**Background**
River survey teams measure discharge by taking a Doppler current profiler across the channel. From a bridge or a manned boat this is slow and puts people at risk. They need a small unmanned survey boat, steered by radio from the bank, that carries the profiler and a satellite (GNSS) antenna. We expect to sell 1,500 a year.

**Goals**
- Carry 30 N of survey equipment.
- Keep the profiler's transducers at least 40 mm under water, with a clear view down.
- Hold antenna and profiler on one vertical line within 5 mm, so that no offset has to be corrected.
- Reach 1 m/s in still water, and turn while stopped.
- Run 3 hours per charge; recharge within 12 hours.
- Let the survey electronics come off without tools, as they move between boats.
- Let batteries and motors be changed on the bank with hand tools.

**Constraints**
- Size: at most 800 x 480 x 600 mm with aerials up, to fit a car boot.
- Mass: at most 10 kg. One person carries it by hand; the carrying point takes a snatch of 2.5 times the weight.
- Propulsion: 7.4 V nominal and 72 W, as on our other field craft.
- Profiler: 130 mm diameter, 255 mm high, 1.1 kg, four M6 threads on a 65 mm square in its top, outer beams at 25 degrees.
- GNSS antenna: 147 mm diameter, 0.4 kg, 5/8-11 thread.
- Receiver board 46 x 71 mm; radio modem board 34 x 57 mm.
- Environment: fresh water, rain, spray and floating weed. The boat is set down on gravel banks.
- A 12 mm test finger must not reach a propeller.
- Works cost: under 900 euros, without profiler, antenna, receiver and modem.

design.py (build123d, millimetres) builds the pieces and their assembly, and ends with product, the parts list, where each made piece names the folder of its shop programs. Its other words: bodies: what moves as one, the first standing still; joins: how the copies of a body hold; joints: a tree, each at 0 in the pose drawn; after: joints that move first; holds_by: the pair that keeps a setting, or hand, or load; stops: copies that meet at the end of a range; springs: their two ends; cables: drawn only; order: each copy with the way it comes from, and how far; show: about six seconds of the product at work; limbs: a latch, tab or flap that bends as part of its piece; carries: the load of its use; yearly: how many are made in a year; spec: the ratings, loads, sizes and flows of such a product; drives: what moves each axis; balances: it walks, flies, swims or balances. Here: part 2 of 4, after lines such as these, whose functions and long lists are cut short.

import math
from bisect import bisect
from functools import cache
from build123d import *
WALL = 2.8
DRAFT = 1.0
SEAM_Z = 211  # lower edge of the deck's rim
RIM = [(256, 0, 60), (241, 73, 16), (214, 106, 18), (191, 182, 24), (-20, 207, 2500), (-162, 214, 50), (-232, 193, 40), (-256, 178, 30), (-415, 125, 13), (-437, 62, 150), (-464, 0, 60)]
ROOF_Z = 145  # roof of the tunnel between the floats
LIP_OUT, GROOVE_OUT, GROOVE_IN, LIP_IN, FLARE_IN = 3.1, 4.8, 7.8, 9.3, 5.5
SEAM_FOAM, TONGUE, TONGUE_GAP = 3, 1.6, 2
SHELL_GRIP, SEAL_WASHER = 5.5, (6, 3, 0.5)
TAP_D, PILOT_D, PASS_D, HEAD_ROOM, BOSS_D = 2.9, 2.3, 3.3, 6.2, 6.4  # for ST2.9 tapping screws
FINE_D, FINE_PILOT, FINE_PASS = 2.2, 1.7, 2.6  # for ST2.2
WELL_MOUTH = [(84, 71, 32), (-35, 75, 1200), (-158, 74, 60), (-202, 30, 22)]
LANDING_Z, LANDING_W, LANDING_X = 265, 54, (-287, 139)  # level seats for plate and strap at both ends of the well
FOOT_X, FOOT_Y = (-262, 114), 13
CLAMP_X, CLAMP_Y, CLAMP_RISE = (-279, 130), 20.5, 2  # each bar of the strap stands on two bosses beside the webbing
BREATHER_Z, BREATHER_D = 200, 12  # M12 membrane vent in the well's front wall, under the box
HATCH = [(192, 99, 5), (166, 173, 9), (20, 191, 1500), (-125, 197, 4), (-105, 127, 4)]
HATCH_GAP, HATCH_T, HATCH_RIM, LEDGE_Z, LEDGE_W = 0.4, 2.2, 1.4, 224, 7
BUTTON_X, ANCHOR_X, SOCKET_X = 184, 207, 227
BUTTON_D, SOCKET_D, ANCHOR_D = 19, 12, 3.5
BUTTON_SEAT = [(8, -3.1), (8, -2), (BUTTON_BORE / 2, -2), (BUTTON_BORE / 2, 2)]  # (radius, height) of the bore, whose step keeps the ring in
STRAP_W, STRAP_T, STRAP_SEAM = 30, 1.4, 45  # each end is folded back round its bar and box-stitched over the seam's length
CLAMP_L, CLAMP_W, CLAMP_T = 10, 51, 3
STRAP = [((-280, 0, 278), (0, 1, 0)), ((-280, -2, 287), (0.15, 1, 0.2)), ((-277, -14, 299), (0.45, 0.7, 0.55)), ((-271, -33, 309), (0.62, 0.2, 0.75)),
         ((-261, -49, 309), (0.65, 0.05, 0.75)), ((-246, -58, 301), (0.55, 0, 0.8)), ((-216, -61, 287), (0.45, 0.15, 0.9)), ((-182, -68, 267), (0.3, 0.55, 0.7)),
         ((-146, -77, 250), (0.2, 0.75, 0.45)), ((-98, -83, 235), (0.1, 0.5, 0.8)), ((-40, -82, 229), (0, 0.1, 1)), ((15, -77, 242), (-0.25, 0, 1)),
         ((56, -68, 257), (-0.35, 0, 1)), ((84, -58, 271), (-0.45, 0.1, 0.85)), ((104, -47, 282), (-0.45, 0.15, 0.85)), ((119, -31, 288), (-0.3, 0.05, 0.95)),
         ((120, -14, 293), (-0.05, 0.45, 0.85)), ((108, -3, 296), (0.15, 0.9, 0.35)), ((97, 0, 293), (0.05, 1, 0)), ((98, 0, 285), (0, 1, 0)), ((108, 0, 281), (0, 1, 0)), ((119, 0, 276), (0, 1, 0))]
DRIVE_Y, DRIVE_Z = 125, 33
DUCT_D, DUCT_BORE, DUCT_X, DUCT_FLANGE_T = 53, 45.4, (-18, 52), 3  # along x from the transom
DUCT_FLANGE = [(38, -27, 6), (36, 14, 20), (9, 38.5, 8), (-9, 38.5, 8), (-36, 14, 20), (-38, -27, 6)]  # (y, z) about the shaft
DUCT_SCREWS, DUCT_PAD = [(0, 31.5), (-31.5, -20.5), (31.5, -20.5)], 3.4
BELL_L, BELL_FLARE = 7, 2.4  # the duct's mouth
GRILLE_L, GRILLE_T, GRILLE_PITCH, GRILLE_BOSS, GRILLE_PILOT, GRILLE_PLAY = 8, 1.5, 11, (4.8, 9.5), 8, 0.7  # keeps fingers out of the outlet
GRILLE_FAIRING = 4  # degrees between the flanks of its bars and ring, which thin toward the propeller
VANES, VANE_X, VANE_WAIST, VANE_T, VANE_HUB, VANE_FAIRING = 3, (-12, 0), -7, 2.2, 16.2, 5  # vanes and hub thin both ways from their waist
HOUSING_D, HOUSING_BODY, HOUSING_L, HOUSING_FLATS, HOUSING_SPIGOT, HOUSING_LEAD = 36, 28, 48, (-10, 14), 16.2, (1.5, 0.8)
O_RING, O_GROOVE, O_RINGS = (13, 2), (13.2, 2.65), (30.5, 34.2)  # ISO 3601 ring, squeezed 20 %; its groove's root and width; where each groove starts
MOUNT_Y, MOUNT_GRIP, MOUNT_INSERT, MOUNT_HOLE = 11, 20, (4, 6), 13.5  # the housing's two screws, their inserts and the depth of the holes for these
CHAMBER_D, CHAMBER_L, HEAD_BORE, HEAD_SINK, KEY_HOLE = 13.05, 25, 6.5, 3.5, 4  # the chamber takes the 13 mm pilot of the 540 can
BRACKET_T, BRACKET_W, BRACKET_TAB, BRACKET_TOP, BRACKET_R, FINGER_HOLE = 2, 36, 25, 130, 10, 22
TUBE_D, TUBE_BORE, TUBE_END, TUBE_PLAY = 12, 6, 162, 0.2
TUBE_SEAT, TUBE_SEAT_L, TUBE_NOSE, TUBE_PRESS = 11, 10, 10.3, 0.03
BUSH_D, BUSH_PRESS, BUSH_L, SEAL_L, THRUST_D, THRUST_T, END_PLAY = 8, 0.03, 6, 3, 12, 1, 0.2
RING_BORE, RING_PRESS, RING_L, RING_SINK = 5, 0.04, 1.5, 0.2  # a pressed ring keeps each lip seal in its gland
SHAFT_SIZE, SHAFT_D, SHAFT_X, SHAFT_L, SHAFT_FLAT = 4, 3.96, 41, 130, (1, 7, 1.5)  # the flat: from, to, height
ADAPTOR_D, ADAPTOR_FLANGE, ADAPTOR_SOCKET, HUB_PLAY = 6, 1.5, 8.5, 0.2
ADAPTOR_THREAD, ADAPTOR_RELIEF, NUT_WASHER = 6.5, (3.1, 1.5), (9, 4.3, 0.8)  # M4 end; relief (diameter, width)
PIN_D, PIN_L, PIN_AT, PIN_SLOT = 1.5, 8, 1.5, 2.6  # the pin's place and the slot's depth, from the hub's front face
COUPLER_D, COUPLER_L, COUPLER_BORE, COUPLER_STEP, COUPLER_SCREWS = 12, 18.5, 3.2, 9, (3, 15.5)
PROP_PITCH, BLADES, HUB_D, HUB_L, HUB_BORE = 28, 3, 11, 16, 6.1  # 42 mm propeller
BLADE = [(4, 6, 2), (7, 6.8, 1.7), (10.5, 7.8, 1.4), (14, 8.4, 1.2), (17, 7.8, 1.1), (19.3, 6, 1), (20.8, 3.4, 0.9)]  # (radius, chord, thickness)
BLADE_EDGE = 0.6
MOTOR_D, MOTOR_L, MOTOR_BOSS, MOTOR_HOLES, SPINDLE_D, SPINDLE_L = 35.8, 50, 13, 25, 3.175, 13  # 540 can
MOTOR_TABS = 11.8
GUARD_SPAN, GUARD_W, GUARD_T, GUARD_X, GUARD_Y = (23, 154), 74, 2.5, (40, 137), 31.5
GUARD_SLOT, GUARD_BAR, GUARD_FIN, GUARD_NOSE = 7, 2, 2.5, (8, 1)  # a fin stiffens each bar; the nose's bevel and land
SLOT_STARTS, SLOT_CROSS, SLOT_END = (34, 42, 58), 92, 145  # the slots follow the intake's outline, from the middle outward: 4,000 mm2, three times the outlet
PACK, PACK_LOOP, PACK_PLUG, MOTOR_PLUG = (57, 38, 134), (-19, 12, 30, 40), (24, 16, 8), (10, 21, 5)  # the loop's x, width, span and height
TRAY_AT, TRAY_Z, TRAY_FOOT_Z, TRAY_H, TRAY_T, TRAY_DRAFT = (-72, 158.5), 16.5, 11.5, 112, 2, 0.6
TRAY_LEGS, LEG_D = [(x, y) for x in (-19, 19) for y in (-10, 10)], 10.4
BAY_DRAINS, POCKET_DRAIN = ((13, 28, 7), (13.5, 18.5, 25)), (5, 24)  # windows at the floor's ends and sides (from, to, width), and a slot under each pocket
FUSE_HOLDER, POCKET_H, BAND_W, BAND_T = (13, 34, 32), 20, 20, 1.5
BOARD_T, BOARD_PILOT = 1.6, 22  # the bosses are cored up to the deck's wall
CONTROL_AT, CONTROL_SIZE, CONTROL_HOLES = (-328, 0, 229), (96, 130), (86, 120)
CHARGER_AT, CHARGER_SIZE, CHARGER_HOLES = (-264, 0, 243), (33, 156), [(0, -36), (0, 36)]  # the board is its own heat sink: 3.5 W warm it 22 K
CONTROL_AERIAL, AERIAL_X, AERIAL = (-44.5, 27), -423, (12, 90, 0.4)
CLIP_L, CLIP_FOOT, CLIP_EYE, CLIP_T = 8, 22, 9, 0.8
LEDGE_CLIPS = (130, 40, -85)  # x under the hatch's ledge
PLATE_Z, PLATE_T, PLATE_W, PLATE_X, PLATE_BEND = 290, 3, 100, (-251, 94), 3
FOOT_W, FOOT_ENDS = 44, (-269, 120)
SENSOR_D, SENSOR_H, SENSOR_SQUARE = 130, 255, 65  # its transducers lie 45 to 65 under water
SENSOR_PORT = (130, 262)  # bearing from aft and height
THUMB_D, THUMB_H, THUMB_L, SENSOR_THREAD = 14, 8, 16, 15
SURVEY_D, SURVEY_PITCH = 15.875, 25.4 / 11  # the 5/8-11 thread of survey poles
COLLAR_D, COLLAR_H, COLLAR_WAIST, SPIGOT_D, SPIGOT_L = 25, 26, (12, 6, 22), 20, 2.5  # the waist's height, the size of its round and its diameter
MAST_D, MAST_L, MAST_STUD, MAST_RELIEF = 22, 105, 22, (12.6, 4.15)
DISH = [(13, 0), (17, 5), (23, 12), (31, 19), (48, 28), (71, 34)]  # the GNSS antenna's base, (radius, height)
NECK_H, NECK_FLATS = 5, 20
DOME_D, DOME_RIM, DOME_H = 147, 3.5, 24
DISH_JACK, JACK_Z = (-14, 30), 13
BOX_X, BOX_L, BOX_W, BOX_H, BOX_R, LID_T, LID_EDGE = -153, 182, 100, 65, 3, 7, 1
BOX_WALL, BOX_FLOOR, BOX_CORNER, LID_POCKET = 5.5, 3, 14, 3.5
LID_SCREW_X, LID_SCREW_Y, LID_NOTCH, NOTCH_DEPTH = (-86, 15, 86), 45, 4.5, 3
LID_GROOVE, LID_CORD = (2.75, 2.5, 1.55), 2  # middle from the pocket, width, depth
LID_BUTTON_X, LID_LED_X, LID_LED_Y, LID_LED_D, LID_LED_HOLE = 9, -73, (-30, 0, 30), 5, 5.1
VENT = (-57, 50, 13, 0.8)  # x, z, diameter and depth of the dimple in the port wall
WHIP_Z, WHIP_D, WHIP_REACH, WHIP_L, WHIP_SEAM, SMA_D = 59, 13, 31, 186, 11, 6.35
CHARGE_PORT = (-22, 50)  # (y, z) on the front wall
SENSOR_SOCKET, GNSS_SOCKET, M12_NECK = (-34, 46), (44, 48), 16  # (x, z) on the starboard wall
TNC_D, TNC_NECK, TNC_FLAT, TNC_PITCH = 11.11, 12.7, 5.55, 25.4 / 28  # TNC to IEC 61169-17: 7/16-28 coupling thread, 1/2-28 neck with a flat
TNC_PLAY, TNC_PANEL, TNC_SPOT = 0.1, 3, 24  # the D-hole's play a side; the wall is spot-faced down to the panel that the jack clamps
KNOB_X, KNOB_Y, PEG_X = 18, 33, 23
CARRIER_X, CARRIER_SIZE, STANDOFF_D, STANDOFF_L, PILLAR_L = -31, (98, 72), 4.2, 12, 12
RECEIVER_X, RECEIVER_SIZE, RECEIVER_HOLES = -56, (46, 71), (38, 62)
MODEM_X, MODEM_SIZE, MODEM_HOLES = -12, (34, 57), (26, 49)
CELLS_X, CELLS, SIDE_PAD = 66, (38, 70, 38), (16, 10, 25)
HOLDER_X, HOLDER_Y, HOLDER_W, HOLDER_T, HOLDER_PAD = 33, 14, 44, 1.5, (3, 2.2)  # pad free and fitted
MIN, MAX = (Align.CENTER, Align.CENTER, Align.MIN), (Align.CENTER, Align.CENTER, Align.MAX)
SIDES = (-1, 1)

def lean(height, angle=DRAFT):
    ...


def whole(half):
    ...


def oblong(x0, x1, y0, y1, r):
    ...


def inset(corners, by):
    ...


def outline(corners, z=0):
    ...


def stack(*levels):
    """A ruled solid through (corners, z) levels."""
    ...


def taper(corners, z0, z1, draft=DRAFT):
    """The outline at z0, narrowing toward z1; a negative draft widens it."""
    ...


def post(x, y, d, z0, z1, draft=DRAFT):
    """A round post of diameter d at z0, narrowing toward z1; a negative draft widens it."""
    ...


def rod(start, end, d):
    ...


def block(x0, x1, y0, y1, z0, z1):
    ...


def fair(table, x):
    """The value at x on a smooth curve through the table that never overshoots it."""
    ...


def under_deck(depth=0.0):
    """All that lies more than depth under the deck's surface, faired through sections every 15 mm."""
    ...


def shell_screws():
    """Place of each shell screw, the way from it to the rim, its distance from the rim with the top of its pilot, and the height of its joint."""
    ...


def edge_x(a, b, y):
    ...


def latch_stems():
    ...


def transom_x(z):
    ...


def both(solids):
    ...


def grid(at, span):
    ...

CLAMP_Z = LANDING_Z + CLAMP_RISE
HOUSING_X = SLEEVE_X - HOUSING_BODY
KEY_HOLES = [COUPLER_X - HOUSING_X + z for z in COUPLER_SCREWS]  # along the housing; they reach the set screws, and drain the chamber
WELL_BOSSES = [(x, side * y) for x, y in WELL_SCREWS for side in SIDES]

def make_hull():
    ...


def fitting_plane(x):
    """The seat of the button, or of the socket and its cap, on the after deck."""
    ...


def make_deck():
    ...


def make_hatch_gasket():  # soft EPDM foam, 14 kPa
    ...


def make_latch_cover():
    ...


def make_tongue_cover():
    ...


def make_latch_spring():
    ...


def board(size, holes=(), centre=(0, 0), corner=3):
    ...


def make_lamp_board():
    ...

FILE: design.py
def strap_eye(x, throat):
    """The fold of the webbing round the bar at x; its two layers meet at the throat, a plane across the strap."""
    (x0, x1), (z0, z1), meet = (x - CLAMP_L / 2 - 0.1, x + CLAMP_L / 2 + 0.1), (CLAMP_Z - 0.1, CLAMP_Z + CLAMP_T + 0.1), throat.offset(-1.4).origin
    inside = [(x0, z0, 0.3), (x1, z0, 0.3), (x1, z1, 0.3), (meet.X, meet.Z, 0.3), (x0 - 0.5, z0 + 1, 0.3)]
    with BuildPart() as eye:
        extrude(Plane.XZ * Face(outline(inset(inside, -STRAP_T)), [outline(inside)]), STRAP_W / 2 + 0.2, both=True)
        add(throat * block(-STRAP_W / 2 - 0.2, STRAP_W / 2 + 0.2, -STRAP_T - 0.2, STRAP_T + 0.2, -1.6, 0))
        split(bisect_by=throat, keep=Keep.BOTTOM)
    return eye.part


def make_strap():
    """30 mm webbing with a sewn eye at each end; it is double along the seams."""
    points, across = zip(*STRAP)
    throats = [Plane(at, x_dir=(0, 1, 0), z_dir=Vector(at) - (x, 0, CLAMP_Z + CLAMP_T / 2)) for x, at in zip(CLAMP_X, (points[0], points[-1]))]
    middle = Edge.make_spline(list(points), [throats[0].z_dir, -throats[1].z_dir], scale=False)
    stations = [0, *(middle.param_at_point(p) for p in points[1:-1]), 1]
    sections = []
    for t in (k / 240 for k in range(241)):
        way, thick = middle % t, STRAP_T * (2 if min(t, 1 - t) * middle.length < STRAP_SEAM else 1)
        wide = Vector(*(fair([(s, w[i]) for s, w in zip(stations, across)], t) for i in range(3)))
        wide = (wide - way * wide.dot(way)).normalized()
        sections.append([middle @ t + wide * (i * STRAP_W / 2) + way.cross(wide) * (j * thick / 2) for i, j in ((-1, -1), (-1, 1), (1, 1), (1, -1))])
    eyes = [strap_eye(x, throat) for x, throat in zip(CLAMP_X, throats)]
    with BuildPart() as strap:
        add(Solid.make_loft([Wire.make_polygon(corners) for corners in sections]))
        add(eyes)
    return strap.part


STRAP_CLAMP = oblong(-CLAMP_L / 2, CLAMP_L / 2, -CLAMP_W / 2, CLAMP_W / 2, 4)


def make_strap_clamp():  # the bar in the strap's eye
    with BuildPart() as clamp:
        extrude(Face(outline(STRAP_CLAMP)), CLAMP_T, dir=(0, 0, 1))
        with Locations(*[(0, side * CLAMP_Y) for side in SIDES]):
            Hole(4.5 / 2)
    return clamp.part


def cord(corners, d, z):
    path = outline(corners, z)
    with BuildPart() as ring:
        with BuildSketch(Plane(path @ 0, z_dir=path % 0)):
            Circle(d / 2)
        sweep(path=path)
    return ring.part


def foam_ring(corners, z):
    outer, inner = (outline(inset(corners, way * SEAM_FOAM / 2), z) for way in SIDES)
    with BuildPart() as ring:
        extrude(Face(outer, [inner]), SEAM_FOAM, dir=(0, 0, 1))
    return ring.part


def make_rim_seal():
    return foam_ring(inset(whole(RIM), (GROOVE_IN + GROOVE_OUT) / 2), SEAM_Z)


def make_well_seal():
    return foam_ring(inset(whole(WELL_MOUTH), -WALL / 2), ROOF_Z + WALL)


# ================================================================ drives
def turned(profile):
    """A solid of revolution about z from its (radius, z) profile."""
    with BuildPart() as part:
        with BuildSketch(Plane.XZ):
            Polygon(*profile, align=None)
        revolve(axis=Axis.Z)
    return part.part


def sleeve(outside, bore, z0, z1):
    return turned([(bore / 2, z0), (outside / 2, z0), (outside / 2, z1), (bore / 2, z1)])


MOTOR_X = HOUSING_X - BRACKET_T
TUBE_X = HOUSING_X + HOUSING_L - TUBE_SEAT_L
TUBE_L = TUBE_END - TUBE_X
GLAND_L = RING_SINK + RING_L + SEAL_L + BUSH_L  # the bore for a ring, a seal and a bush, in the housing and in the tube's tail
ADAPTOR_X = TUBE_END + THRUST_T
ADAPTOR_SHOULDER = ADAPTOR_FLANGE + HUB_L + HUB_PLAY
ADAPTOR_L = ADAPTOR_SHOULDER + ADAPTOR_RELIEF[1] + ADAPTOR_THREAD
HUB_X = ADAPTOR_X + ADAPTOR_FLANGE
PIN_X = HUB_X + PIN_AT
BRACKET_SCREW = sum(KEY_HOLES) / 2  # along the housing


def flange_plane():
    """The raked transom, in the duct's coordinates."""
    return Plane((0, 0, 0), x_dir=(0, 1, 0), z_dir=(1, 0, transom_x(0) - transom_x(1)))


def duct_pad_x(z):
    return transom_x(DRIVE_Z + z) - transom_x(DRIVE_Z) + DUCT_PAD


def duct_bell():
    """What the mouth takes out of the duct's front end."""
    r, start = DUCT_BORE / 2 - 0.1, DUCT_X[0] + BELL_L + 1
    with BuildPart() as bell:
        with BuildSketch():
            with BuildLine():
                TangentArc((start, r), (DUCT_X[0], r + BELL_FLARE), tangent=(-1, 0))
                Polyline((DUCT_X[0], r + BELL_FLARE), (DUCT_X[0], 0), (start, 0), (start, r))
            make_face()
        revolve(axis=Axis.X)
    return bell.part


def duct_moulding():
    along = Plane.YZ
    with BuildPart() as duct:
        add([along * post(0, 0, DUCT_D, 1.5, x, 0.6) for x in DUCT_X])
        add(flange_plane() * taper(DUCT_FLANGE, 0, DUCT_FLANGE_T, 6))
        add([along * post(y, z, 7.4, duct_pad_x(z) - 1.5, duct_pad_x(z), 2) for y, z in DUCT_SCREWS])
        add([along * post(0, 0, DUCT_BORE, VANE_WAIST, x + math.copysign(1, x), -0.6) for x in DUCT_X], mode=Mode.SUBTRACT)
        add(duct_bell(), mode=Mode.SUBTRACT)
        chamfer(duct.faces().sort_by(Axis.X)[0].outer_wire().edges(), 0.5)
        add([along * post(y, z, PASS_D, 9, -5, 0.2) for y, z in DUCT_SCREWS], mode=Mode.SUBTRACT)
        vane = [taper(oblong(-VANE_T / 2, VANE_T / 2, 3, DUCT_BORE / 2 + 2, 0.4), VANE_WAIST, x, VANE_FAIRING) for x in VANE_X]
        add([along * (Rot(0, 0, 360 * k / VANES) * half) for k in range(VANES) for half in vane])
        add([along * post(0, 0, VANE_HUB, VANE_WAIST, x, VANE_FAIRING) for x in VANE_X])
        add([along * post(0, 0, TUBE_D + TUBE_PLAY, VANE_WAIST, x + math.copysign(1, x - VANE_WAIST), -0.5) for x in VANE_X], mode=Mode.SUBTRACT)
    return duct.part


GRILLE_X = DUCT_X[1] - GRILLE_L / 2  # of its screw, under the duct
GRILLE_D, GRILLE_SEAT = DUCT_BORE + 2 * lean(DUCT_X[1] - VANE_WAIST, 0.6) - GRILLE_PLAY, DUCT_D / 2 - lean(GRILLE_X - 1.5, 0.6)


def make_duct():
    with BuildPart() as duct:
        add(duct_moulding())
        add(rod((GRILLE_X, 0, -DUCT_D), (GRILLE_X, 0, 0), FINE_PASS), mode=Mode.SUBTRACT)
    return duct.part


def grille_moulding():
    """A ring with three upright bars, forward of z = 0; the middle one carries the screw's boss at its foot."""
    r, (width, height) = GRILLE_D / 2, GRILLE_BOSS
    with BuildPart() as grille:
        add([taper(oblong(k * GRILLE_PITCH - GRILLE_T / 2, k * GRILLE_PITCH + GRILLE_T / 2, -r - 2, r + 2, 0.4), 0, -GRILLE_L, GRILLE_FAIRING / 2) for k in (-1, 0, 1)])
        add(taper(oblong(-width / 2, width / 2, -r - 2, height - r, 1), 0, -GRILLE_L, 0.6))
        add(post(0, 0, GRILLE_D + 10, 0, -GRILLE_L) - post(0, 0, GRILLE_D - 2 * GRILLE_T, 0, -GRILLE_L, DRAFT - GRILLE_FAIRING))
        add(post(0, 0, GRILLE_D, 0, -GRILLE_L), mode=Mode.INTERSECT)
    return grille.part


def make_outlet_grille():
    with BuildPart() as grille:
        add(grille_moulding())
        add(rod((0, -GRILLE_D, -GRILLE_L / 2), (0, GRILLE_PILOT - GRILLE_D / 2, -GRILLE_L / 2), FINE_PILOT), mode=Mode.SUBTRACT)
    return grille.part


def make_weed_guard():
    pitch, (bevel, land), front = GUARD_SLOT + GUARD_BAR, GUARD_NOSE, GUARD_SPAN[0]
    slots = [(x0, x1, side * (k + 0.5) * pitch) for k, start in enumerate(SLOT_STARTS) for side in SIDES for x0, x1 in ((start, SLOT_CROSS - GUARD_BAR / 2), (SLOT_CROSS + GUARD_BAR / 2, SLOT_END))]
    bars = [(SLOT_STARTS[abs(k)] - 2, k * pitch) for k in range(1 - len(SLOT_STARTS), len(SLOT_STARTS))]
    with BuildPart() as guard:
        add(taper(oblong(*GUARD_SPAN, -GUARD_W / 2, GUARD_W / 2, 5), GUARD_T, 0, 2))
        split(bisect_by=Plane((front + bevel, 0, 0), z_dir=(GUARD_T - land, 0, bevel)))
        add([taper(oblong(x0, x1, y - GUARD_SLOT / 2, y + GUARD_SLOT / 2, 2.5), GUARD_T, 0, -2) for x0, x1, y in slots], mode=Mode.SUBTRACT)
        add([stack(*((oblong(x + back, SLOT_END + 7 - back, y - half, y + half, 0.4), z) for back, half, z in ((0, GUARD_BAR / 2 - 0.15, 0), (bevel, GUARD_BAR / 2 - 0.3, -GUARD_FIN)))) for x, y in bars])
        add([post(x, side * GUARD_Y, PASS_D, GUARD_T, 0, -1) for x in GUARD_X for side in SIDES], mode=Mode.SUBTRACT)
    return guard.part


def blade_planes(hand):
    """Each section of one blade: its plane, with x along the chord, its chord and its thickness."""
    for r, chord, thick in BLADE:
        pitch = math.atan(PROP_PITCH / (2 * math.pi * max(r, HUB_D / 2)))
        yield Plane((r, 0, HUB_L / 2), x_dir=(0, hand * math.cos(pitch), math.sin(pitch)), z_dir=(1, 0, 0)), chord, thick


def blade_section(chord, thick):
    """Two arcs between blunt edges."""
    x, y = chord / 2, BLADE_EDGE / 2
    return Wire([edge for s in SIDES for edge in (Edge.make_three_point_arc((s * x, s * y), (0, s * thick / 2), (-s * x, s * y)), Edge.make_line((-s * x, s * y), (-s * x, -s * y)))])


@cache
def blade(hand):
    return Solid.make_loft([plane * blade_section(chord, thick) for plane, chord, thick in blade_planes(hand)])


@cache
def make_propeller(hand):
    """About z, which points aft; hand 1 is a right-handed screw."""
    with BuildPart() as propeller:
        add([post(0, 0, HUB_D, HUB_L / 2, z, 0.6) for z in (0, HUB_L)])
        add([Rot(0, 0, 360 * k / BLADES) * blade(hand) for k in range(BLADES)])
        add([post(0, 0, HUB_BORE, HUB_L / 2, z, -0.5) for z in (0, HUB_L)], mode=Mode.SUBTRACT)
        add(taper(oblong(-PIN_L / 2 - 0.2, PIN_L / 2 + 0.2, -PIN_D / 2 - 0.05, PIN_D / 2 + 0.05, 0.2), PIN_SLOT, 0, -DRAFT), mode=Mode.SUBTRACT)
    return propeller.part


def make_stern_tube():
    with BuildPart() as tube:
        Cylinder(TUBE_D / 2, TUBE_L, align=MIN)
        add(sleeve(TUBE_D + 1, TUBE_SEAT + TUBE_PRESS, 0, TUBE_NOSE), mode=Mode.SUBTRACT)
        chamfer(tube.edges().group_by(Axis.Z)[0], 0.5)
        Cylinder(TUBE_BORE / 2, TUBE_L, align=MIN, mode=Mode.SUBTRACT)
        with Locations((0, 0, TUBE_L)):
            Cylinder(BUSH_D / 2, GLAND_L, align=MAX, mode=Mode.SUBTRACT)
        chamfer(tube.edges().group_by(Axis.Z)[-1], 0.3)
    return tube.part


# The housing's bore from its front face aft, as (diameter, z): chamber, gland, grease gallery and the tube's seat, each with its lead-in
HOUSING_BORE = [(CHAMBER_D + 0.6, 0), (CHAMBER_D, 0.3), (CHAMBER_D, CHAMBER_L), (BUSH_D + 0.6, CHAMBER_L), (BUSH_D, CHAMBER_L + 0.3), (BUSH_D, CHAMBER_L + GLAND_L), (TUBE_BORE, CHAMBER_L + GLAND_L),
                (TUBE_BORE, HOUSING_L - TUBE_SEAT_L), (TUBE_SEAT, HOUSING_L - TUBE_SEAT_L), (TUBE_SEAT, HOUSING_L - 0.3), (TUBE_SEAT + 0.6, HOUSING_L)]
MOTOR_SCREWS = [(side * MOTOR_HOLES / 2, 0) for side in SIDES]


def make_drive_housing():
    """About its front face; z points aft and y up."""
    r, spigot, (low, high), (lead, less), (root, width) = HOUSING_D / 2, HOUSING_SPIGOT / 2, HOUSING_FLATS, HOUSING_LEAD, O_GROOVE
    with BuildPart() as housing:
        Cylinder(r, HOUSING_BODY, align=MIN)
        chamfer(housing.edges().filter_by(GeomType.CIRCLE), 0.5)
        add(turned([(0, 0), (spigot, 0), (spigot, HOUSING_L - lead), (spigot - less, HOUSING_L), (0, HOUSING_L)]))
        add([sleeve(HOUSING_SPIGOT + 1, root, z, z + width) for z in O_RINGS], mode=Mode.SUBTRACT)
        add(turned([(0, 0), *((d / 2, z) for d, z in HOUSING_BORE), (0, HOUSING_L)]), mode=Mode.SUBTRACT)
        add([block(-r, r, *ys, 0, HOUSING_BODY) for ys in ((-r, low), (high, r))], mode=Mode.SUBTRACT)
        split(bisect_by=Plane((0, high, BRACKET_T), z_dir=(0, -1, 1)))  # room for the bracket's bend
        add([rod((x, y, 0), (x, y, HEAD_SINK), HEAD_BORE) for x, y in MOTOR_SCREWS], mode=Mode.SUBTRACT)
        add([rod((0, low, z), (0, high, z), KEY_HOLE) for z in KEY_HOLES], mode=Mode.SUBTRACT)
        add([rod((side * MOUNT_Y, y, KEY_HOLES[0]), (side * MOUNT_Y, r, KEY_HOLES[0]), d) for side in SIDES for y, d in ((low, 3.4), (low + MOUNT_GRIP, HEAD_BORE))], mode=Mode.SUBTRACT)
        add(rod((0, 0, BRACKET_SCREW), (0, high, BRACKET_SCREW), 4), mode=Mode.SUBTRACT)  # M4
    return housing.part


# The bracket's middle line, as (x, z) about the housing's front face: the motor's plate, the tab on the housing's top flat, and the handle
BRACKET_LINE = [(-BRACKET_T / 2, -HOUSING_D / 2), *((x, HOUSING_FLATS[1] + BRACKET_T / 2) for x in (-BRACKET_T / 2, BRACKET_TAB)), (BRACKET_TAB, BRACKET_TOP - DRIVE_Z)]
BRACKET_PLATE_HOLES = [(0, MOTOR_BOSS + 0.2), *((y, 3.3) for y, _ in MOTOR_SCREWS)]  # (y, diameter)
BRACKET_TAB_HOLES = [(KEY_HOLES[0], KEY_HOLE - 0.5), (BRACKET_SCREW, 4.5)]  # (x, diameter)
FINGER_Z = BRACKET_LINE[-1][1] - BRACKET_W / 2


def make_motor_bracket():
    with BuildPart() as bracket:
        add(folded(BRACKET_LINE, BRACKET_T, BRACKET_T, BRACKET_W))
        ends = bracket.edges().filter_by(Axis.X).group_by(Axis.Z)
        fillet(ends[0] + ends[-1], BRACKET_R)
        add([rod((-BRACKET_T, y, 0), (0, y, 0), d) for y, d in BRACKET_PLATE_HOLES], mode=Mode.SUBTRACT)
        add([rod((x, 0, 0), (x, 0, HOUSING_D), d) for x, d in BRACKET_TAB_HOLES], mode=Mode.SUBTRACT)
        add(rod((0, 0, FINGER_Z), (BRACKET_TAB + BRACKET_T, 0, FINGER_Z), FINGER_HOLE), mode=Mode.SUBTRACT)
    return bracket.part


def make_gland_ring():
    with BuildPart() as ring:
        Cylinder((BUSH_D + RING_PRESS) / 2, RING_L, align=MIN)
        chamfer(ring.edges().group_by(Axis.Z)[-1], 0.2)
        Hole(RING_BORE / 2)
    return ring.part


def make_shaft():
    start, end, high = SHAFT_FLAT
    with BuildPart() as shaft:
        Cylinder(SHAFT_D / 2, SHAFT_L, align=MIN)
        chamfer(shaft.edges().filter_by(GeomType.CIRCLE), 0.3)
        add(block(-SHAFT_D, SHAFT_D, high, SHAFT_D, start, end), mode=Mode.SUBTRACT)
        add(rod((-3, 0, PIN_X - SHAFT_X), (3, 0, PIN_X - SHAFT_X), PIN_D + 0.05), mode=Mode.SUBTRACT)
    return shaft.part


def make_propeller_adaptor():
    """About its thrust face; z points aft."""
    (relief_d, relief_w), r, m = ADAPTOR_RELIEF, ADAPTOR_D / 2, SHAFT_SIZE / 2
    with BuildPart() as adaptor:
        add(turned([(0, 0), (HUB_D / 2, 0), (HUB_D / 2, ADAPTOR_FLANGE), (r, ADAPTOR_FLANGE), (r, ADAPTOR_SHOULDER - 0.3), (r - 0.3, ADAPTOR_SHOULDER), (m, ADAPTOR_SHOULDER),
                    (m, ADAPTOR_L - 0.5), (m - 0.5, ADAPTOR_L), (0, ADAPTOR_L)]))
        add(sleeve(ADAPTOR_D, relief_d, ADAPTOR_SHOULDER, ADAPTOR_SHOULDER + relief_w), mode=Mode.SUBTRACT)
        add(turned([(0, 0), (m + 0.3, 0), (m, 0.3), (m, ADAPTOR_SOCKET), (m - 0.05, ADAPTOR_SOCKET), (m - 0.05, ADAPTOR_SOCKET + 0.6), (0, ADAPTOR_SOCKET + 0.6)]), mode=Mode.SUBTRACT)
        add(rod((-HUB_D, 0, PIN_X - ADAPTOR_X), (HUB_D, 0, PIN_X - ADAPTOR_X), PIN_D + 0.05), mode=Mode.SUBTRACT)
    return adaptor.part


def folded(points, thick, radius, width):
    """Sheet of that width along y, bent along the (x, z) points of its middle."""
    with BuildPart() as sheet:
        with BuildSketch(Plane.XZ):
            with BuildLine():
                FilletPolyline(*points, radius=radius + thick / 2)
            trace(line_width=thick)
        extrude(amount=width / 2, both=True)
    return sheet.part


# ================================================================ battery bays and controller
PACK_BAY = oblong(-PACK[0] / 2 - 0.3, PACK[0] / 2 + 0.3, -PACK[1] / 2 - 0.3, PACK[1] / 2 + 0.3, 3)
TRAY_EDGE = inset(PACK_BAY, -TRAY_T)
TRAY_RIM = inset(TRAY_EDGE, -lean(TRAY_H, TRAY_DRAFT))
POCKET_Z, POCKET_W, POCKET_PITCH = TRAY_H - POCKET_H, FUSE_HOLDER[0] + 0.2, FUSE_HOLDER[0] + 2
POCKET_X = [TRAY_RIM[0][0] + POCKET_W / 2 + k * POCKET_PITCH for k in range(3)]  # for the pack's fuse, the motor's fuse and the motor's plug
POCKETS = [oblong(x - POCKET_W / 2, x + POCKET_W / 2, -FUSE_HOLDER[1] / 2 - 0.1, FUSE_HOLDER[1] / 2 + 0.1, 1) for x in POCKET_X]
BAND_Y, EAR_T = TRAY_RIM[1][1] + 0.2, 2.5


def tray_rooms():
    """The pack's bay and the pockets, which drain through their floors into the bilge, and the hollows of the legs."""
    foot, ((x0, x1, across), (y0, y1, along)), (width, length) = TRAY_FOOT_Z - TRAY_Z, BAY_DRAINS, POCKET_DRAIN
    windows = [oblong(x0, x1, -across / 2, across / 2, 1.5), oblong(-along / 2, along / 2, y0, y1, 1.5)]
    return [taper(PACK_BAY, TRAY_T, TRAY_H, -TRAY_DRAFT), *(taper(pocket, POCKET_Z, TRAY_H, -TRAY_DRAFT) for pocket in POCKETS),
            *(Rot(0, 0, turn) * taper(window, TRAY_T, 0) for window in windows for turn in (0, 180)),
            *(taper(oblong(x - width / 2, x + width / 2, -length / 2, length / 2, 2), POCKET_Z, POCKET_Z - TRAY_T) for x in POCKET_X),
            *(post(x, y, HEAD_ROOM + 0.2, foot + TRAY_T, TRAY_T, -DRAFT) + post(x, y, PASS_D, foot, foot + TRAY_T, -DRAFT) for x, y in TRAY_LEGS)]

def make_battery_tray():
    """z = 0 is the underside of its floor; the legs are hollow, for the screws at their feet, and two slotted ears keep the band."""
    half = POCKETS[0][1][1] + TRAY_T
    with BuildPart() as tray:
        add(taper(TRAY_EDGE, 0, TRAY_H, -TRAY_DRAFT))
        add(taper(oblong(0, POCKETS[-1][0][0] + TRAY_T, -half, half, 3), POCKET_Z - TRAY_T, TRAY_H, -TRAY_DRAFT))
        add(taper(oblong(-BAND_W / 2 - 4, BAND_W / 2 + 4, -BAND_Y - BAND_T - 3, BAND_Y + BAND_T + 3, 2), TRAY_H, TRAY_H - EAR_T))
        add([post(x, y, LEG_D, TRAY_FOOT_Z - TRAY_Z, 0, -DRAFT) for x, y in TRAY_LEGS])
        add(tray_rooms(), mode=Mode.SUBTRACT)
        add(both([taper(oblong(-BAND_W / 2 - 0.6, BAND_W / 2 + 0.6, BAND_Y, BAND_Y + BAND_T + 0.6, 0.4), TRAY_H, TRAY_H - EAR_T, -DRAFT)]), mode=Mode.SUBTRACT)
    return tray.part


def make_pack_band():
    half = [(TRAY_EDGE[1][1], 0, 0.3), (BAND_Y + 0.2, TRAY_H + 2, 3), (PACK[1] / 2, TRAY_T + PACK[2], 3)]
    inside = half + [(-y, z, r) for y, z, r in half[::-1]]
    with BuildPart() as band:
        extrude(Plane.YZ * Face(outline(inset(inside, -BAND_T)), [outline(inside)]), BAND_W / 2, both=True)
    return band.part


def make_controller():
    return board(CONTROL_SIZE, grid((0, 0), CONTROL_HOLES))


def make_charger():
    return board(CHARGER_SIZE, CHARGER_HOLES)


# ================================================================ bridge and mast
FOOT_Z = LANDING_Z - PLATE_Z  # the plate's own z = 0 is its top
PLATE_SHOULDER = PLATE_X[0] + PLATE_T + PLATE_BEND + 3  # where the front tongue leaves the full width
PLATE_HOLES = [(0, 0, SPIGOT_D + 0.3), *((x, y, 6.6) for x, y in grid((0, 0), (SENSOR_SQUARE, SENSOR_SQUARE))),
               *((BOX_X + KNOB_X, side * KNOB_Y, 6.6) for side in SIDES), *((BOX_X + KNOB_X + side * PEG_X, -KNOB_Y, 4.5) for side in SIDES)]


def make_bridge_plate():
    t, zone = PLATE_T, PLATE_T + PLATE_BEND
    front, aft, low = PLATE_X[0] + t / 2, PLATE_X[1] - t / 2, FOOT_Z + t / 2
    with BuildPart() as plate:
        add(folded([(FOOT_ENDS[0], low), (front, low), (front, -t / 2), (aft, -t / 2), (aft, low), (FOOT_ENDS[1], low)], t, PLATE_BEND, PLATE_W))
        add(both([block(FOOT_ENDS[0] - 1, PLATE_SHOULDER, FOOT_W / 2, PLATE_W, FOOT_Z - 1, 1)]), mode=Mode.SUBTRACT)
        with BuildSketch(Plane.YZ.offset(aft - t)):  # the after leg narrows to its foot
            Polygon((FOOT_W / 2, FOOT_Z - 1), (PLATE_W / 2, FOOT_Z - 1), (PLATE_W / 2, -zone - 1), (FOOT_W / 2, FOOT_Z + zone + 1), align=None)
            mirror(about=Plane.YZ)
        extrude(amount=50, mode=Mode.SUBTRACT)
        feet = plate.edges().filter_by(Axis.Z).group_by(Axis.X)
        fillet(feet[0] + feet[-1], 4)
        add([rod((x, y, FOOT_Z - 1), (x, y, 1), d) for x, y, d in PLATE_HOLES + [(x, side * FOOT_Y, 4.5) for x in FOOT_X for side in SIDES]], mode=Mode.SUBTRACT)
    return plate.part


def make_mast_collar():
    at, size, root = COLLAR_WAIST
    with BuildPart() as collar:
        Cylinder(COLLAR_D / 2, COLLAR_H, align=MIN)
        chamfer(collar.edges().group_by(Axis.Z)[-1], 0.8)
        Cylinder(SPIGOT_D / 2, SPIGOT_L, align=MAX)
        with Locations((0, 0, at)):
            Torus((root + size) / 2, size / 2, mode=Mode.SUBTRACT)
        Hole(SURVEY_D / 2)
    return collar.part


def make_mast():
    (relief_d, relief_w), m, r = MAST_RELIEF, SURVEY_D / 2, MAST_D / 2
    stud = [(0, -MAST_STUD), (m - 1.6, -MAST_STUD), (m, 1.6 - MAST_STUD), (m, -relief_w), (relief_d / 2, -relief_w), (relief_d / 2, 0), (r - 0.5, 0), (r, 0.5)]
    return turned(stud + [(radius, MAST_L - z) for radius, z in stud[::-1]])


# ================================================================ radio box, about the middle of its underside
BOX_EDGE = oblong(-BOX_L / 2, BOX_L / 2, -BOX_W / 2, BOX_W / 2, BOX_R)
BOX_HALF = [(BOX_L / 2 - BOX_WALL, BOX_W / 2 - BOX_WALL, BOX_CORNER), *((LID_SCREW_X[1] + dx, BOX_W / 2 - BOX_WALL - dy, 10) for dx, dy in ((16, 0), (0, 8), (-16, 0))),
            (BOX_WALL - BOX_L / 2, BOX_W / 2 - BOX_WALL, BOX_CORNER)]
BOX_POCKET = whole(BOX_HALF)  # it passes inside the lid's screws
LID_SCREWS = [(x, side * LID_SCREW_Y) for x in LID_SCREW_X for side in SIDES]
PILLARS = grid((RECEIVER_X, 0), RECEIVER_HOLES) + grid((MODEM_X, 0), MODEM_HOLES)
HOLDER_SCREWS = [(HOLDER_X, side * HOLDER_Y) for side in SIDES]
KNOB_STUDS = [(KNOB_X, side * KNOB_Y) for side in SIDES]
PEGS = [(KNOB_X + side * PEG_X, -KNOB_Y) for side in SIDES]
FLOOR_HOLES = [(PILLARS + HOLDER_SCREWS, STANDOFF_D), (KNOB_STUDS, 6), (PEGS, 4)]  # for self-clinching standoffs and studs
LID_THREAD = 9
SMA_PORT = Plane((-BOX_L / 2, 0, WHIP_Z), x_dir=(0, 0, 1), z_dir=(-1, 0, 0))
CHARGER_PORT = Plane((-BOX_L / 2, *CHARGE_PORT), x_dir=(0, 0, 1), z_dir=(-1, 0, 0))
PROFILER_PORT = Plane((SENSOR_SOCKET[0], BOX_W / 2, SENSOR_SOCKET[1]), x_dir=(0, 0, -1), z_dir=(0, 1, 0))
TNC_PORT = Plane((GNSS_SOCKET[0], BOX_W / 2, GNSS_SOCKET[1]), x_dir=(0, 0, -1), z_dir=(0, 1, 0))
WALL_HOLES = [(SMA_PORT, 6.5), (CHARGER_PORT, M12_NECK), (PROFILER_PORT, M12_NECK)]  # the M12 sockets screw into M16 x 1.5
TNC_SINK = BOX_WALL - TNC_PANEL


def d_shape(d, flat, z0, z1):
    """A round with a flat toward +x."""
    return rod((0, 0, z0), (0, 0, z1), d) - block(flat, d, -d, d, z0, z1)


def make_box():
    middle, width, depth = LID_GROOVE
    with BuildPart() as box:
        extrude(Face(outline(BOX_EDGE)), BOX_H, dir=(0, 0, 1))
        extrude(Face(outline(BOX_POCKET, BOX_FLOOR)), BOX_H, dir=(0, 0, 1), mode=Mode.SUBTRACT)
        extrude(Face(outline(inset(BOX_POCKET, -middle - width / 2), BOX_H), [outline(inset(BOX_POCKET, width / 2 - middle), BOX_H)]), depth, dir=(0, 0, -1), mode=Mode.SUBTRACT)
        add([rod((x, y, BOX_H - LID_THREAD), (x, y, BOX_H), 3) + rod((x, y, BOX_H - LID_THREAD - 2), (x, y, BOX_H), 2.5) for x, y in LID_SCREWS], mode=Mode.SUBTRACT)  # M3
        add([rod((x, y, 0), (x, y, BOX_FLOOR), d) for places, d in FLOOR_HOLES for x, y in places], mode=Mode.SUBTRACT)
        add([port * rod((0, 0, 0), (0, 0, -BOX_WALL - 1), d) for port, d in WALL_HOLES], mode=Mode.SUBTRACT)
        add([TNC_PORT * rod((0, 0, 0), (0, 0, -TNC_SINK), TNC_SPOT), TNC_PORT * d_shape(TNC_NECK + 2 * TNC_PLAY, TNC_FLAT + TNC_PLAY, -BOX_WALL - 1, 0)], mode=Mode.SUBTRACT)
        add(rod((VENT[0], -BOX_W / 2, VENT[1]), (VENT[0], VENT[3] - BOX_W / 2, VENT[1]), VENT[2]), mode=Mode.SUBTRACT)
    return box.part


def lid_notch(x, y):
    """The recess for a screw's head, open to the lid's edge."""
    xs, ys = (sorted((v - math.copysign(LID_NOTCH, v), v + math.copysign(reach, v))) for v, reach in ((x, LID_NOTCH if x == LID_SCREW_X[1] else 12), (y, 12)))
    return oblong(*xs, *ys, 2.5)


LID_HOLES = [(LID_BUTTON_X, 0, BUTTON_D + 0.2), *((LID_LED_X, y, LID_LED_HOLE) for y in LID_LED_Y), *((x, y, 3.4) for x, y in LID_SCREWS)]


def make_lid():
    with BuildPart() as lid:
        extrude(Face(outline(BOX_EDGE)), LID_T, dir=(0, 0, 1))
        fillet(lid.faces().sort_by(Axis.Z)[-1].edges(), LID_EDGE)
        extrude(Face(outline(BOX_POCKET)), LID_POCKET, dir=(0, 0, 1), mode=Mode.SUBTRACT)
        extrude([Face(outline(lid_notch(x, y), LID_T)) for x, y in LID_SCREWS], NOTCH_DEPTH, dir=(0, 0, -1), mode=Mode.SUBTRACT)
        add([rod((x, y, 0), (x, y, LID_T), d) for x, y, d in LID_HOLES], mode=Mode.SUBTRACT)
    return lid.part


def make_lid_seal():
    return cord(inset(BOX_POCKET, -LID_GROOVE[0]), LID_CORD, LID_CORD / 2)


def make_carrier_board():
    return board(CARRIER_SIZE, [(x - CARRIER_X, y) for x, y in PILLARS])


HOLDER_TOP = BOX_FLOOR + CELLS[2] + HOLDER_PAD[1]
HOLDER_LINE = [(HOLDER_X - 6, STANDOFF_L + HOLDER_T / 2), (CELLS_X - CELLS[0] / 2 - HOLDER_T / 2, STANDOFF_L + HOLDER_T / 2),
               (CELLS_X - CELLS[0] / 2 - HOLDER_T / 2, HOLDER_TOP + HOLDER_T / 2), (CELLS_X + 10, HOLDER_TOP + HOLDER_T / 2)]


def make_pack_holder():
    with BuildPart() as holder:
        add(folded(HOLDER_LINE, HOLDER_T, HOLDER_T, HOLDER_W))
        ends = holder.edges().filter_by(Axis.Z).group_by(Axis.X)
        fillet(ends[0] + ends[-1], 3)
        add([rod((x, y, 0), (x, y, STANDOFF_L + 5), 3.4) for x, y in HOLDER_SCREWS], mode=Mode.SUBTRACT)
    return holder.part


# ================================================================ bought parts, modelled to their outside sizes
def brick(size, r=2):
    with BuildPart() as unit:
        Box(*size, align=MIN)
        if r:
            fillet(unit.edges(), r)
    return unit.part


def hexagon(flats, bore, z0, z1):
    with BuildPart() as nut:
        with BuildSketch(Plane.XY.offset(z0)):
            RegularPolygon(flats / 2, 6, major_radius=False)
            if bore:
                Circle(bore / 2, mode=Mode.SUBTRACT)
        extrude(amount=z1 - z0)
    return nut.part


def make_screw(d, length, head_d, head_h, point=0.0, key=0.0):
    """A pan or button head screw: cross recess, or a hexagon socket for that key; a tapping screw has a point."""
    tip = [(0, -length), (0.1 * d, -length), (d / 2, point - length)] if point else [(0, -length), (0.38 * d, -length), (d / 2, 0.12 * d - length)]
    with BuildPart() as screw:
        add(turned([*tip, (d / 2, 0), (head_d / 2, 0), (head_d / 2, 0.45 * head_h), (0.42 * head_d, 0.8 * head_h), (0.29 * head_d, head_h), (0, head_h)]))
        if key:
            add(hexagon(key, 0, 0.4 * head_h, head_h), mode=Mode.SUBTRACT)
        else:
            with Locations((0, 0, head_h), Location((0, 0, head_h), (0, 0, 90))):
                Box(head_d / 2, 0.2 * d, 0.6 * head_h, align=MAX, mode=Mode.SUBTRACT)
    return screw.part


def make_set_screw():
    return turned([(0, -4), (1.15, -4), (1.5, -3.64), (1.5, 0), (0, 0)]) - hexagon(1.5, 0, -1.6, 0)


def make_locknut():
    return hexagon(7, SHAFT_SIZE, 0, 3.2) + turned([(2, 3.2), (3.3, 3.2), (2.8, 5), (2, 5)])


def make_cap_screw(d, length, head_d, key):
    return turned([(0, -length), (0.38 * d, -length), (d / 2, 0.12 * d - length), (d / 2, 0), (head_d / 2, 0), (head_d / 2, d), (0, d)]) - hexagon(key, 0, 0.45 * d, d)


def make_stud(d, length, point=(0.5, 0.5)):
    """The point is (length, what it takes off the radius)."""
    return turned([(0, 0), (d / 2, 0), (d / 2, length - point[0]), (d / 2 - point[1], length), (0, length)])


def make_coupler():  # the slits let it bend
    with BuildPart() as coupler:
        Cylinder(COUPLER_D / 2, COUPLER_L, align=MIN)
        chamfer(coupler.edges().filter_by(GeomType.CIRCLE), 0.3)
        Cylinder(COUPLER_BORE / 2, COUPLER_L, align=MIN, mode=Mode.SUBTRACT)
        with Locations((0, 0, COUPLER_STEP)):
            Cylinder(SHAFT_SIZE / 2, COUPLER_L, align=MIN, mode=Mode.SUBTRACT)
        add([rod((0, 0, z), (0, COUPLER_D, z), 3) for z in COUPLER_SCREWS], mode=Mode.SUBTRACT)  # M3
        with Locations(*[Rot(0, 0, 90 * k) * Pos(3.5, 0, COUPLER_L / 2 + 1.6 * (k - 1.5)) for k in range(4)]):
            Box(COUPLER_D, COUPLER_D + 1, 0.5, mode=Mode.SUBTRACT)
    return coupler.part


def make_o_ring():
    return Solid.make_torus(sum(O_RING) / 2, O_RING[1] / 2)


def make_breather():
    return turned([(3, -10), (BREATHER_D / 2, -10), (BREATHER_D / 2, 3), (8.5, 3), (8.5, 6), (7, 7.5), (0, 7.5), (0, 4), (3, 4)]) + hexagon(18, BREATHER_D - 1, 0, 3)


def make_drive_pack():
    x, width, span, high = PACK_LOOP
    loop = oblong(-span / 2, span / 2, PACK[2] - 5, PACK[2] + high, 10)
    with BuildPart() as pack:
        add(brick(PACK, 3))
        extrude(Plane.YZ.offset(x) * Face(outline(loop), [outline(inset(loop, 1))]), width / 2, both=True)
    return pack.part


def make_radio_aerial():
    """A printed film that follows the underside of the foredeck."""
    length, span, thick = AERIAL
    patch = block(AERIAL_X - length / 2, AERIAL_X + length / 2, -span / 2, span / 2, SEAM_Z, 260) & under_deck(WALL)
    return patch - under_deck(WALL).translate((0, 0, -thick))


def make_pillar():
    return hexagon(5.5, 0, 0, PILLAR_L) + rod((0, 0, -6), (0, 0, 0), 3) - rod((0, 0, PILLAR_L - 6), (0, 0, PILLAR_L), 3)


def make_standoff():
    return rod((0, 0, 0), (0, 0, STANDOFF_L), STANDOFF_D) - rod((0, 0, STANDOFF_L - 5), (0, 0, STANDOFF_L), 3)


def make_cable_clip():
    """Stuck down by its face at z = 0; the wires run along x."""
    half = CLIP_EYE / 2 + CLIP_T
    with BuildPart() as clip:
        Box(CLIP_FOOT, 2 * half, CLIP_T, align=MIN)
        Box(CLIP_L, 2 * half, 2 * half, align=MIN)
        with Locations((0, 0, CLIP_T)):
            Box(CLIP_L, CLIP_EYE, CLIP_EYE, align=MIN, mode=Mode.SUBTRACT)
    return clip.part


def make_motor():
    with BuildPart() as motor:
        Cylinder(MOTOR_D / 2, MOTOR_L - 7, align=MAX)
        fillet(motor.faces().sort_by(Axis.Z)[-1].edges(), 0.9)
        add(rod((0, 0, 7 - MOTOR_L), (0, 0, -MOTOR_L), MOTOR_D - 1))  # end cap
        add(rod((0, 0, -MOTOR_L - 3), (0, 0, 4.5), MOTOR_BOSS))
        Cylinder(SPINDLE_D / 2 + 0.02, 11, mode=Mode.SUBTRACT)
        with Locations(*[(side * MOTOR_TABS, 0, -MOTOR_L) for side in SIDES]):
            Box(0.4, 3.6, 6, align=MAX)
        with Locations(*[(side * MOTOR_HOLES / 2, 0, 0) for side in SIDES]):
            Cylinder(1.5, 4.5, align=MAX, mode=Mode.SUBTRACT)
        with Locations(*[(0, side * MOTOR_D / 2, -12) for side in SIDES]):
            Box(12.5, 4, 12, mode=Mode.SUBTRACT)  # vents
    return motor.part


def make_motor_spindle():
    return turned([(0, -5.4), (SPINDLE_D / 2, -5.4), (SPINDLE_D / 2, SPINDLE_L - 0.2), (SPINDLE_D / 2 - 0.2, SPINDLE_L), (0, SPINDLE_L)])


def make_lip_seal():
    return turned([(SHAFT_SIZE / 2 - 0.1, 2.2), (2.3, 0), (BUSH_D / 2 + 0.08, 0), (BUSH_D / 2 + 0.08, SEAL_L), (3.3, SEAL_L), (3.3, 1), (2.8, 1), (2.6, 2.7), (2.2, 2.7)])


def make_led(d, high, flange):
    with BuildPart() as led:
        Cylinder(d / 2, high, align=MIN)
        fillet(led.edges().group_by(Axis.Z)[-1], d / 2 - 0.2)
        Cylinder(flange / 2, 1.5, align=MAX)
        with Locations(*[(0, side * 1.27, -1.5) for side in SIDES]):
            Box(0.5, 0.5, 5, align=MAX)
    return led.part


def button_seat(r):
    return turned([(r, BUTTON_SEAT[0][1]), *BUTTON_SEAT, (r, BUTTON_SEAT[-1][1])])


def make_button_body(tabs):
    with BuildPart() as body:
        add(turned([(0, 0), (11, 0), (11, 0.5), (8.3, 2), (0, 2)]))
        Cylinder(BUTTON_D / 2, 16, align=MAX)
        Cylinder(BUTTON_D / 2 - 1, 30, align=MAX)
        with Locations(*[(x, y, -30) for x, y in tabs]):
            Box(0.5, 2.8, 7, align=MAX)
        add(button_seat(0), mode=Mode.SUBTRACT)
    return body.part


def make_button(bore):
    r = bore / 2 - 0.1
    return turned([(0, -0.5), (r, -0.5), (r, 2.05), (r - 0.25, 2.3), (0, 2.3)])


def make_charge_socket():
    with BuildPart() as socket:
        add(turned([(0, -14), (SOCKET_D / 2, -14), (SOCKET_D / 2, 0), (6.9, 0), (6.9, 1.5), (6.4, 2), (3.15, 2), (3.15, -8), (1.2, -8), (1.2, 1), (0, 1)]))
        with Locations(*[(0, y, -14) for y in (-4, 0, 4)]):
            Box(2.2, 0.4, 4.5, align=MAX)
    return socket.part


def make_m12_socket():
    return turned([(0, -19), (3.5, -19), (3.5, -15), (M12_NECK / 2, -15), (M12_NECK / 2, 0), (10, 0), (10, 3.6), (9.6, 4), (6, 4), (6, -5), (4.2, -5), (4.2, 3.5), (0, 3.5)])


M12_NOSE = [(0, 4.5), (4.35, 4.5), (4.35, -4.5), (6, -4.5), (6, 4), (10, 4)]
M12_BEND, M12_ARM = 21.5, 29


def make_m12_plug():
    with BuildPart() as plug:
        add(turned([*M12_NOSE, (10, 9.5), (9, 9.5), (9, M12_BEND), (0, M12_BEND)]))
        with Locations((0, 0, M12_BEND)):
            Sphere(9.5)
        add(rod((0, 0, M12_BEND), (M12_ARM, 0, M12_BEND), 17))
    return plug.part


def make_m12_cap():
    return turned([*M12_NOSE, (10, 8.5), (9, 9.5), (0, 9.5)])


def make_sma_socket():
    """A bulkhead jack, fitted from inside the wall."""
    return rod((0, 0, -BOX_WALL - 9), (0, 0, 9), SMA_D) + hexagon(8, 0, -BOX_WALL - 2, -BOX_WALL)


def make_tnc_socket():
    """A bulkhead jack, fitted from inside the wall; the flat of its neck keeps it from turning."""
    with BuildPart() as socket:
        add([rod((0, 0, -BOX_WALL - 9), (0, 0, 11), TNC_D - 2), rod((0, 0, 2), (0, 0, 11), TNC_D)])
        add([hexagon(17.5, 0, -BOX_WALL - 2.5, -BOX_WALL), d_shape(TNC_NECK, TNC_FLAT, -BOX_WALL, 2)])
    return socket.part


def make_tnc_plug(angled):
    with BuildPart() as plug:
        add(turned([(TNC_D / 2, 0), (7.5, 0), (7.5, 12), (4.5, 13), (4.5, 22), *([] if angled else [(3, 38)]), (0, 22 if angled else 38), (0, 8), (TNC_D / 2, 8)]))
        if angled:
            add(rod((0, 0, 17.5), (22, 0, 17.5), 7))
    return plug.part


def make_whip_base():
    """The SMA nut and the tongue of the elbow, about the elbow; z points from the box to it."""
    start = 3 - WHIP_REACH
    with BuildPart() as base:
        add(rod((0, 0, start), (0, 0, -WHIP_D / 2 - 0.1), WHIP_D))
        add([block(-4.5, 4.5, -2.5, 2.5, -WHIP_D / 2 - 0.1, 0), rod((0, -2.5, 0), (0, 2.5, 0), 9), rod((0, -5.5, 0), (0, 5.5, 0), 2.5)])
        add(rod((0, 0, start), (0, 0, start + 6), SMA_D), mode=Mode.SUBTRACT)
    return base.part


def make_whip():
    r = WHIP_D / 2
    with BuildPart() as whip:
        add(turned([(0, 0), (r, 0), (r, 107), (5.1, 127), (4.5, WHIP_L), (0, WHIP_L)]))
        fillet(whip.edges().group_by(Axis.Z)[-1], 3.5)
        Sphere(r)
        add(sleeve(WHIP_D + 2, WHIP_D - 0.8, WHIP_SEAM, WHIP_SEAM + 0.5), mode=Mode.SUBTRACT)
        add([block(-r, r, -2.52, 2.52, -r, 4.7), rod((0, -r, 0), (0, r, 0), 2.54)], mode=Mode.SUBTRACT)
    return whip.part


def make_gnss_base():
    with BuildPart() as base:
        with BuildSketch(Plane.XZ):
            with BuildLine():
                Spline(*DISH)
                Polyline(DISH[-1], (0, DISH[-1][1]), (0, 0), DISH[0])
            make_face()
        revolve(axis=Axis.Z)
        add(rod((0, 0, 0), (0, 0, -NECK_H), MAST_D) & block(-MAST_D, MAST_D, -NECK_FLATS / 2, NECK_FLATS / 2, -NECK_H, 0))
        with Locations((0, 0, -NECK_H)):
            Cylinder(SURVEY_D / 2, MAST_STUD + 2, align=MIN, mode=Mode.SUBTRACT)
        with PolarLocations(24, 3, -55):
            Cylinder(3.2, 17, align=MIN, mode=Mode.SUBTRACT)  # screw wells
        add(rod((*DISH_JACK, JACK_Z - 8), (*DISH_JACK, 26), TNC_D))
    return base.part


def make_gnss_dome():
    with BuildPart() as dome:
        with BuildSketch(Plane.XZ) as section:
            with BuildLine():
                TangentArc((0, DOME_H), (DOME_D / 2, 6), tangent=(1, 0))
                Polyline((DOME_D / 2, 6), (DOME_D / 2, 0), (0, 0), (0, DOME_H))
            make_face()
            fillet(section.vertices().group_by(Axis.X)[-1].sort_by(Axis.Y)[-1], 8)
        revolve(axis=Axis.Z)
    return dome.part


SENSOR_SOCKET_PLANE = Plane(Vector(SENSOR_D / 2 + 1, 0, SENSOR_PORT[1]).rotate(Axis.Z, SENSOR_PORT[0]), x_dir=(0, 0, -1), z_dir=Vector(1, 0, 0).rotate(Axis.Z, SENSOR_PORT[0]))


def make_profiler():
    """From its top down: four transducers at 25 degrees round a vertical one."""
    r, port = SENSOR_D / 2, Pos(0, 0, PLATE_T - PLATE_Z) * SENSOR_SOCKET_PLANE.location
    with BuildPart() as profiler:
        add(turned([(0, 0), (r, 0), (r, 19 - SENSOR_H), (24, -SENSOR_H), (0, -SENSOR_H)]))
        fillet(profiler.edges().group_by(Axis.Z)[-1], 8)
        add(sleeve(SENSOR_D + 2, SENSOR_D - 1.6, 48 - SENSOR_H, 49 - SENSOR_H), mode=Mode.SUBTRACT)  # seam of the head
        with Locations(*[Rot(0, 0, 45 + 90 * k) * Location((44, 0, 9.3 - SENSOR_H), (0, -25, 0)) for k in range(4)], (0, 0, -SENSOR_H)):
            Cylinder(16, 2, mode=Mode.SUBTRACT)
        with Locations(*grid((0, 0), (SENSOR_SQUARE, SENSOR_SQUARE))):
            Cylinder(3, SENSOR_THREAD, align=MAX, mode=Mode.SUBTRACT)  # M6
        add(port * rod((0, 0, -6), (0, 0, 4), 20))
        add(port * sleeve(12, 8.4, -5, 4), mode=Mode.SUBTRACT)
    return profiler.part


def make_thumb_screw():
    with BuildPart() as screw:
        with BuildSketch():
            Circle(THUMB_D / 2)
            with PolarLocations(THUMB_D / 2 + 0.2, 24):
                Circle(0.55, mode=Mode.SUBTRACT)
        extrude(amount=THUMB_H)
        add(turned([(0, 0), (THUMB_D / 2 + 1, 0), (THUMB_D / 2 + 1, THUMB_H - 2.2), (THUMB_D / 2 - 1.2, THUMB_H), (0, THUMB_H)]), mode=Mode.INTERSECT)
        Cylinder(3, THUMB_L, align=MAX)
    return screw.part


def make_star_knob():
    with BuildPart() as knob:
        with BuildSketch(Plane.XY.offset(10)) as star:
            Circle(16)
            with PolarLocations(17.9, 7):
                Circle(4.8, mode=Mode.SUBTRACT)
            fillet(star.vertices(), 1.9)
        extrude(amount=11)
        with Locations((0, 0, -7.8)):
            Sphere(28.8, mode=Mode.INTERSECT)
        Cylinder(6, 10, align=MIN)
        Cylinder(3, 12, align=MIN, mode=Mode.SUBTRACT)
    return knob.part


def make_module(size, holes):
    """A bought circuit board with its screening can."""
    return board(size, grid((0, 0), holes)) + Pos(0, 0, BOARD_T) * brick((size[0] - 8, holes[1] - 12, 4), 0)


# ================================================================ places
def aft(x, y, z, turn=0):
    """z of the piece points aft and its y points up."""
    return Pos(x, y, z) * Plane.YZ.location * Rot(0, 0, turn)


def on_shaft(x, side, turn=0):
    return aft(x, side * DRIVE_Y, DRIVE_Z, turn)


def from_below(x, y, z):
    return Location((x, y, z), (180, 0, 0))


def tray_at(side):
    return Pos(TRAY_AT[0], side * TRAY_AT[1], TRAY_Z)


def ledge_clips(side):
    """Under the inner ledge of the hatch, from aft forward; their x points forward."""
    (x0, y0, _), (x1, y1, _) = HATCH[0], HATCH[-1]
    return [Plane((x, side * (edge_x((y0, x0), (y1, x1), x) + 1.2), LEDGE_Z - WALL), x_dir=(x1 - x0, side * (y1 - y0), 0), z_dir=(0, 0, -1)).location for x in LEDGE_CLIPS]


SEALED_SCREWS = [from_below(x, y, z - SHELL_GRIP) for x, y, _, _, z in shell_screws()] + [from_below(x, y, ROOF_Z) for x, y in WELL_BOSSES]
BOX = Pos(BOX_X, 0, PLATE_Z)
LID = BOX * Pos(0, 0, BOX_H)
LID_BUTTON = LID * Pos(LID_BUTTON_X, 0, LID_T)
DECK_BUTTON, DECK_SOCKET = fitting_plane(BUTTON_X).location, fitting_plane(SOCKET_X).location
CONTROL, CHARGER = from_below(*CONTROL_AT), from_below(*CHARGER_AT)
GNSS = Pos(0, 0, PLATE_Z + COLLAR_H + MAST_L + NECK_H)
ELBOW = (BOX_X - BOX_L / 2 - WHIP_REACH, 0, PLATE_Z + WHIP_Z)
MODULE_Z = STANDOFF_L + BOARD_T + PILLAR_L

if __name__ == "__main__":
    tapping = {length: make_screw(TAP_D, length, 5.5, 2.4, point=2.3) for length in (9.5, 13)}
    fine = {length: make_screw(FINE_D, length, 4.2, 1.8, point=1.8) for length in (6.5, 9.5)}
    pan = {length: make_screw(3, length, 5.6, 2.4) for length in (5, 6, 10)}
    deck_screw, cap = make_screw(4, 10, 7.6, 2.2, key=2.5), {length: make_cap_screw(3, length, 5.5, 2.5) for length in (6, 25)}
    grille, latch_cover, tongue_cover, clip = make_outlet_grille(), make_latch_cover(), make_tongue_cover(), make_cable_clip()
    duct, guard, tube, housing, shaft, coupler = make_duct(), make_weed_guard(), make_stern_tube(), make_drive_housing(), make_shaft(), make_coupler()
    gland_ring, adaptor, bracket = make_gland_ring(), make_propeller_adaptor(), make_motor_bracket()
    motor, spindle, tray, band = make_motor(), make_motor_spindle(), make_battery_tray(), make_pack_band()
    gasket, lamp_board, spring, clamp = make_hatch_gasket(), make_lamp_board(), make_latch_spring(), make_strap_clamp()
    button_nut = hexagon(22, BUTTON_D + 0.08, -5, -2)
    m12_socket, m12_plug, thumb_screw, knob, pillar, standoff = make_m12_socket(), make_m12_plug(), make_thumb_screw(), make_star_knob(), make_pillar(), make_standoff()
    stems = [(x, side * y) for side in SIDES for x, y in latch_stems()]
    assembly = Compound(children=[
        Pos(0, 0, 0) * make_hull(),  # Hull-1
        Pos(0, 0, 0) * make_deck(),  # Deck-1
        Pos(0, 0, 0) * make_rim_seal(),  # Rim seal-1
        Pos(0, 0, 0) * make_well_seal(),  # Well seal-1
        *[place * sleeve(*SEAL_WASHER[:2], 0, SEAL_WASHER[2]) for place in SEALED_SCREWS],  # Seal washer
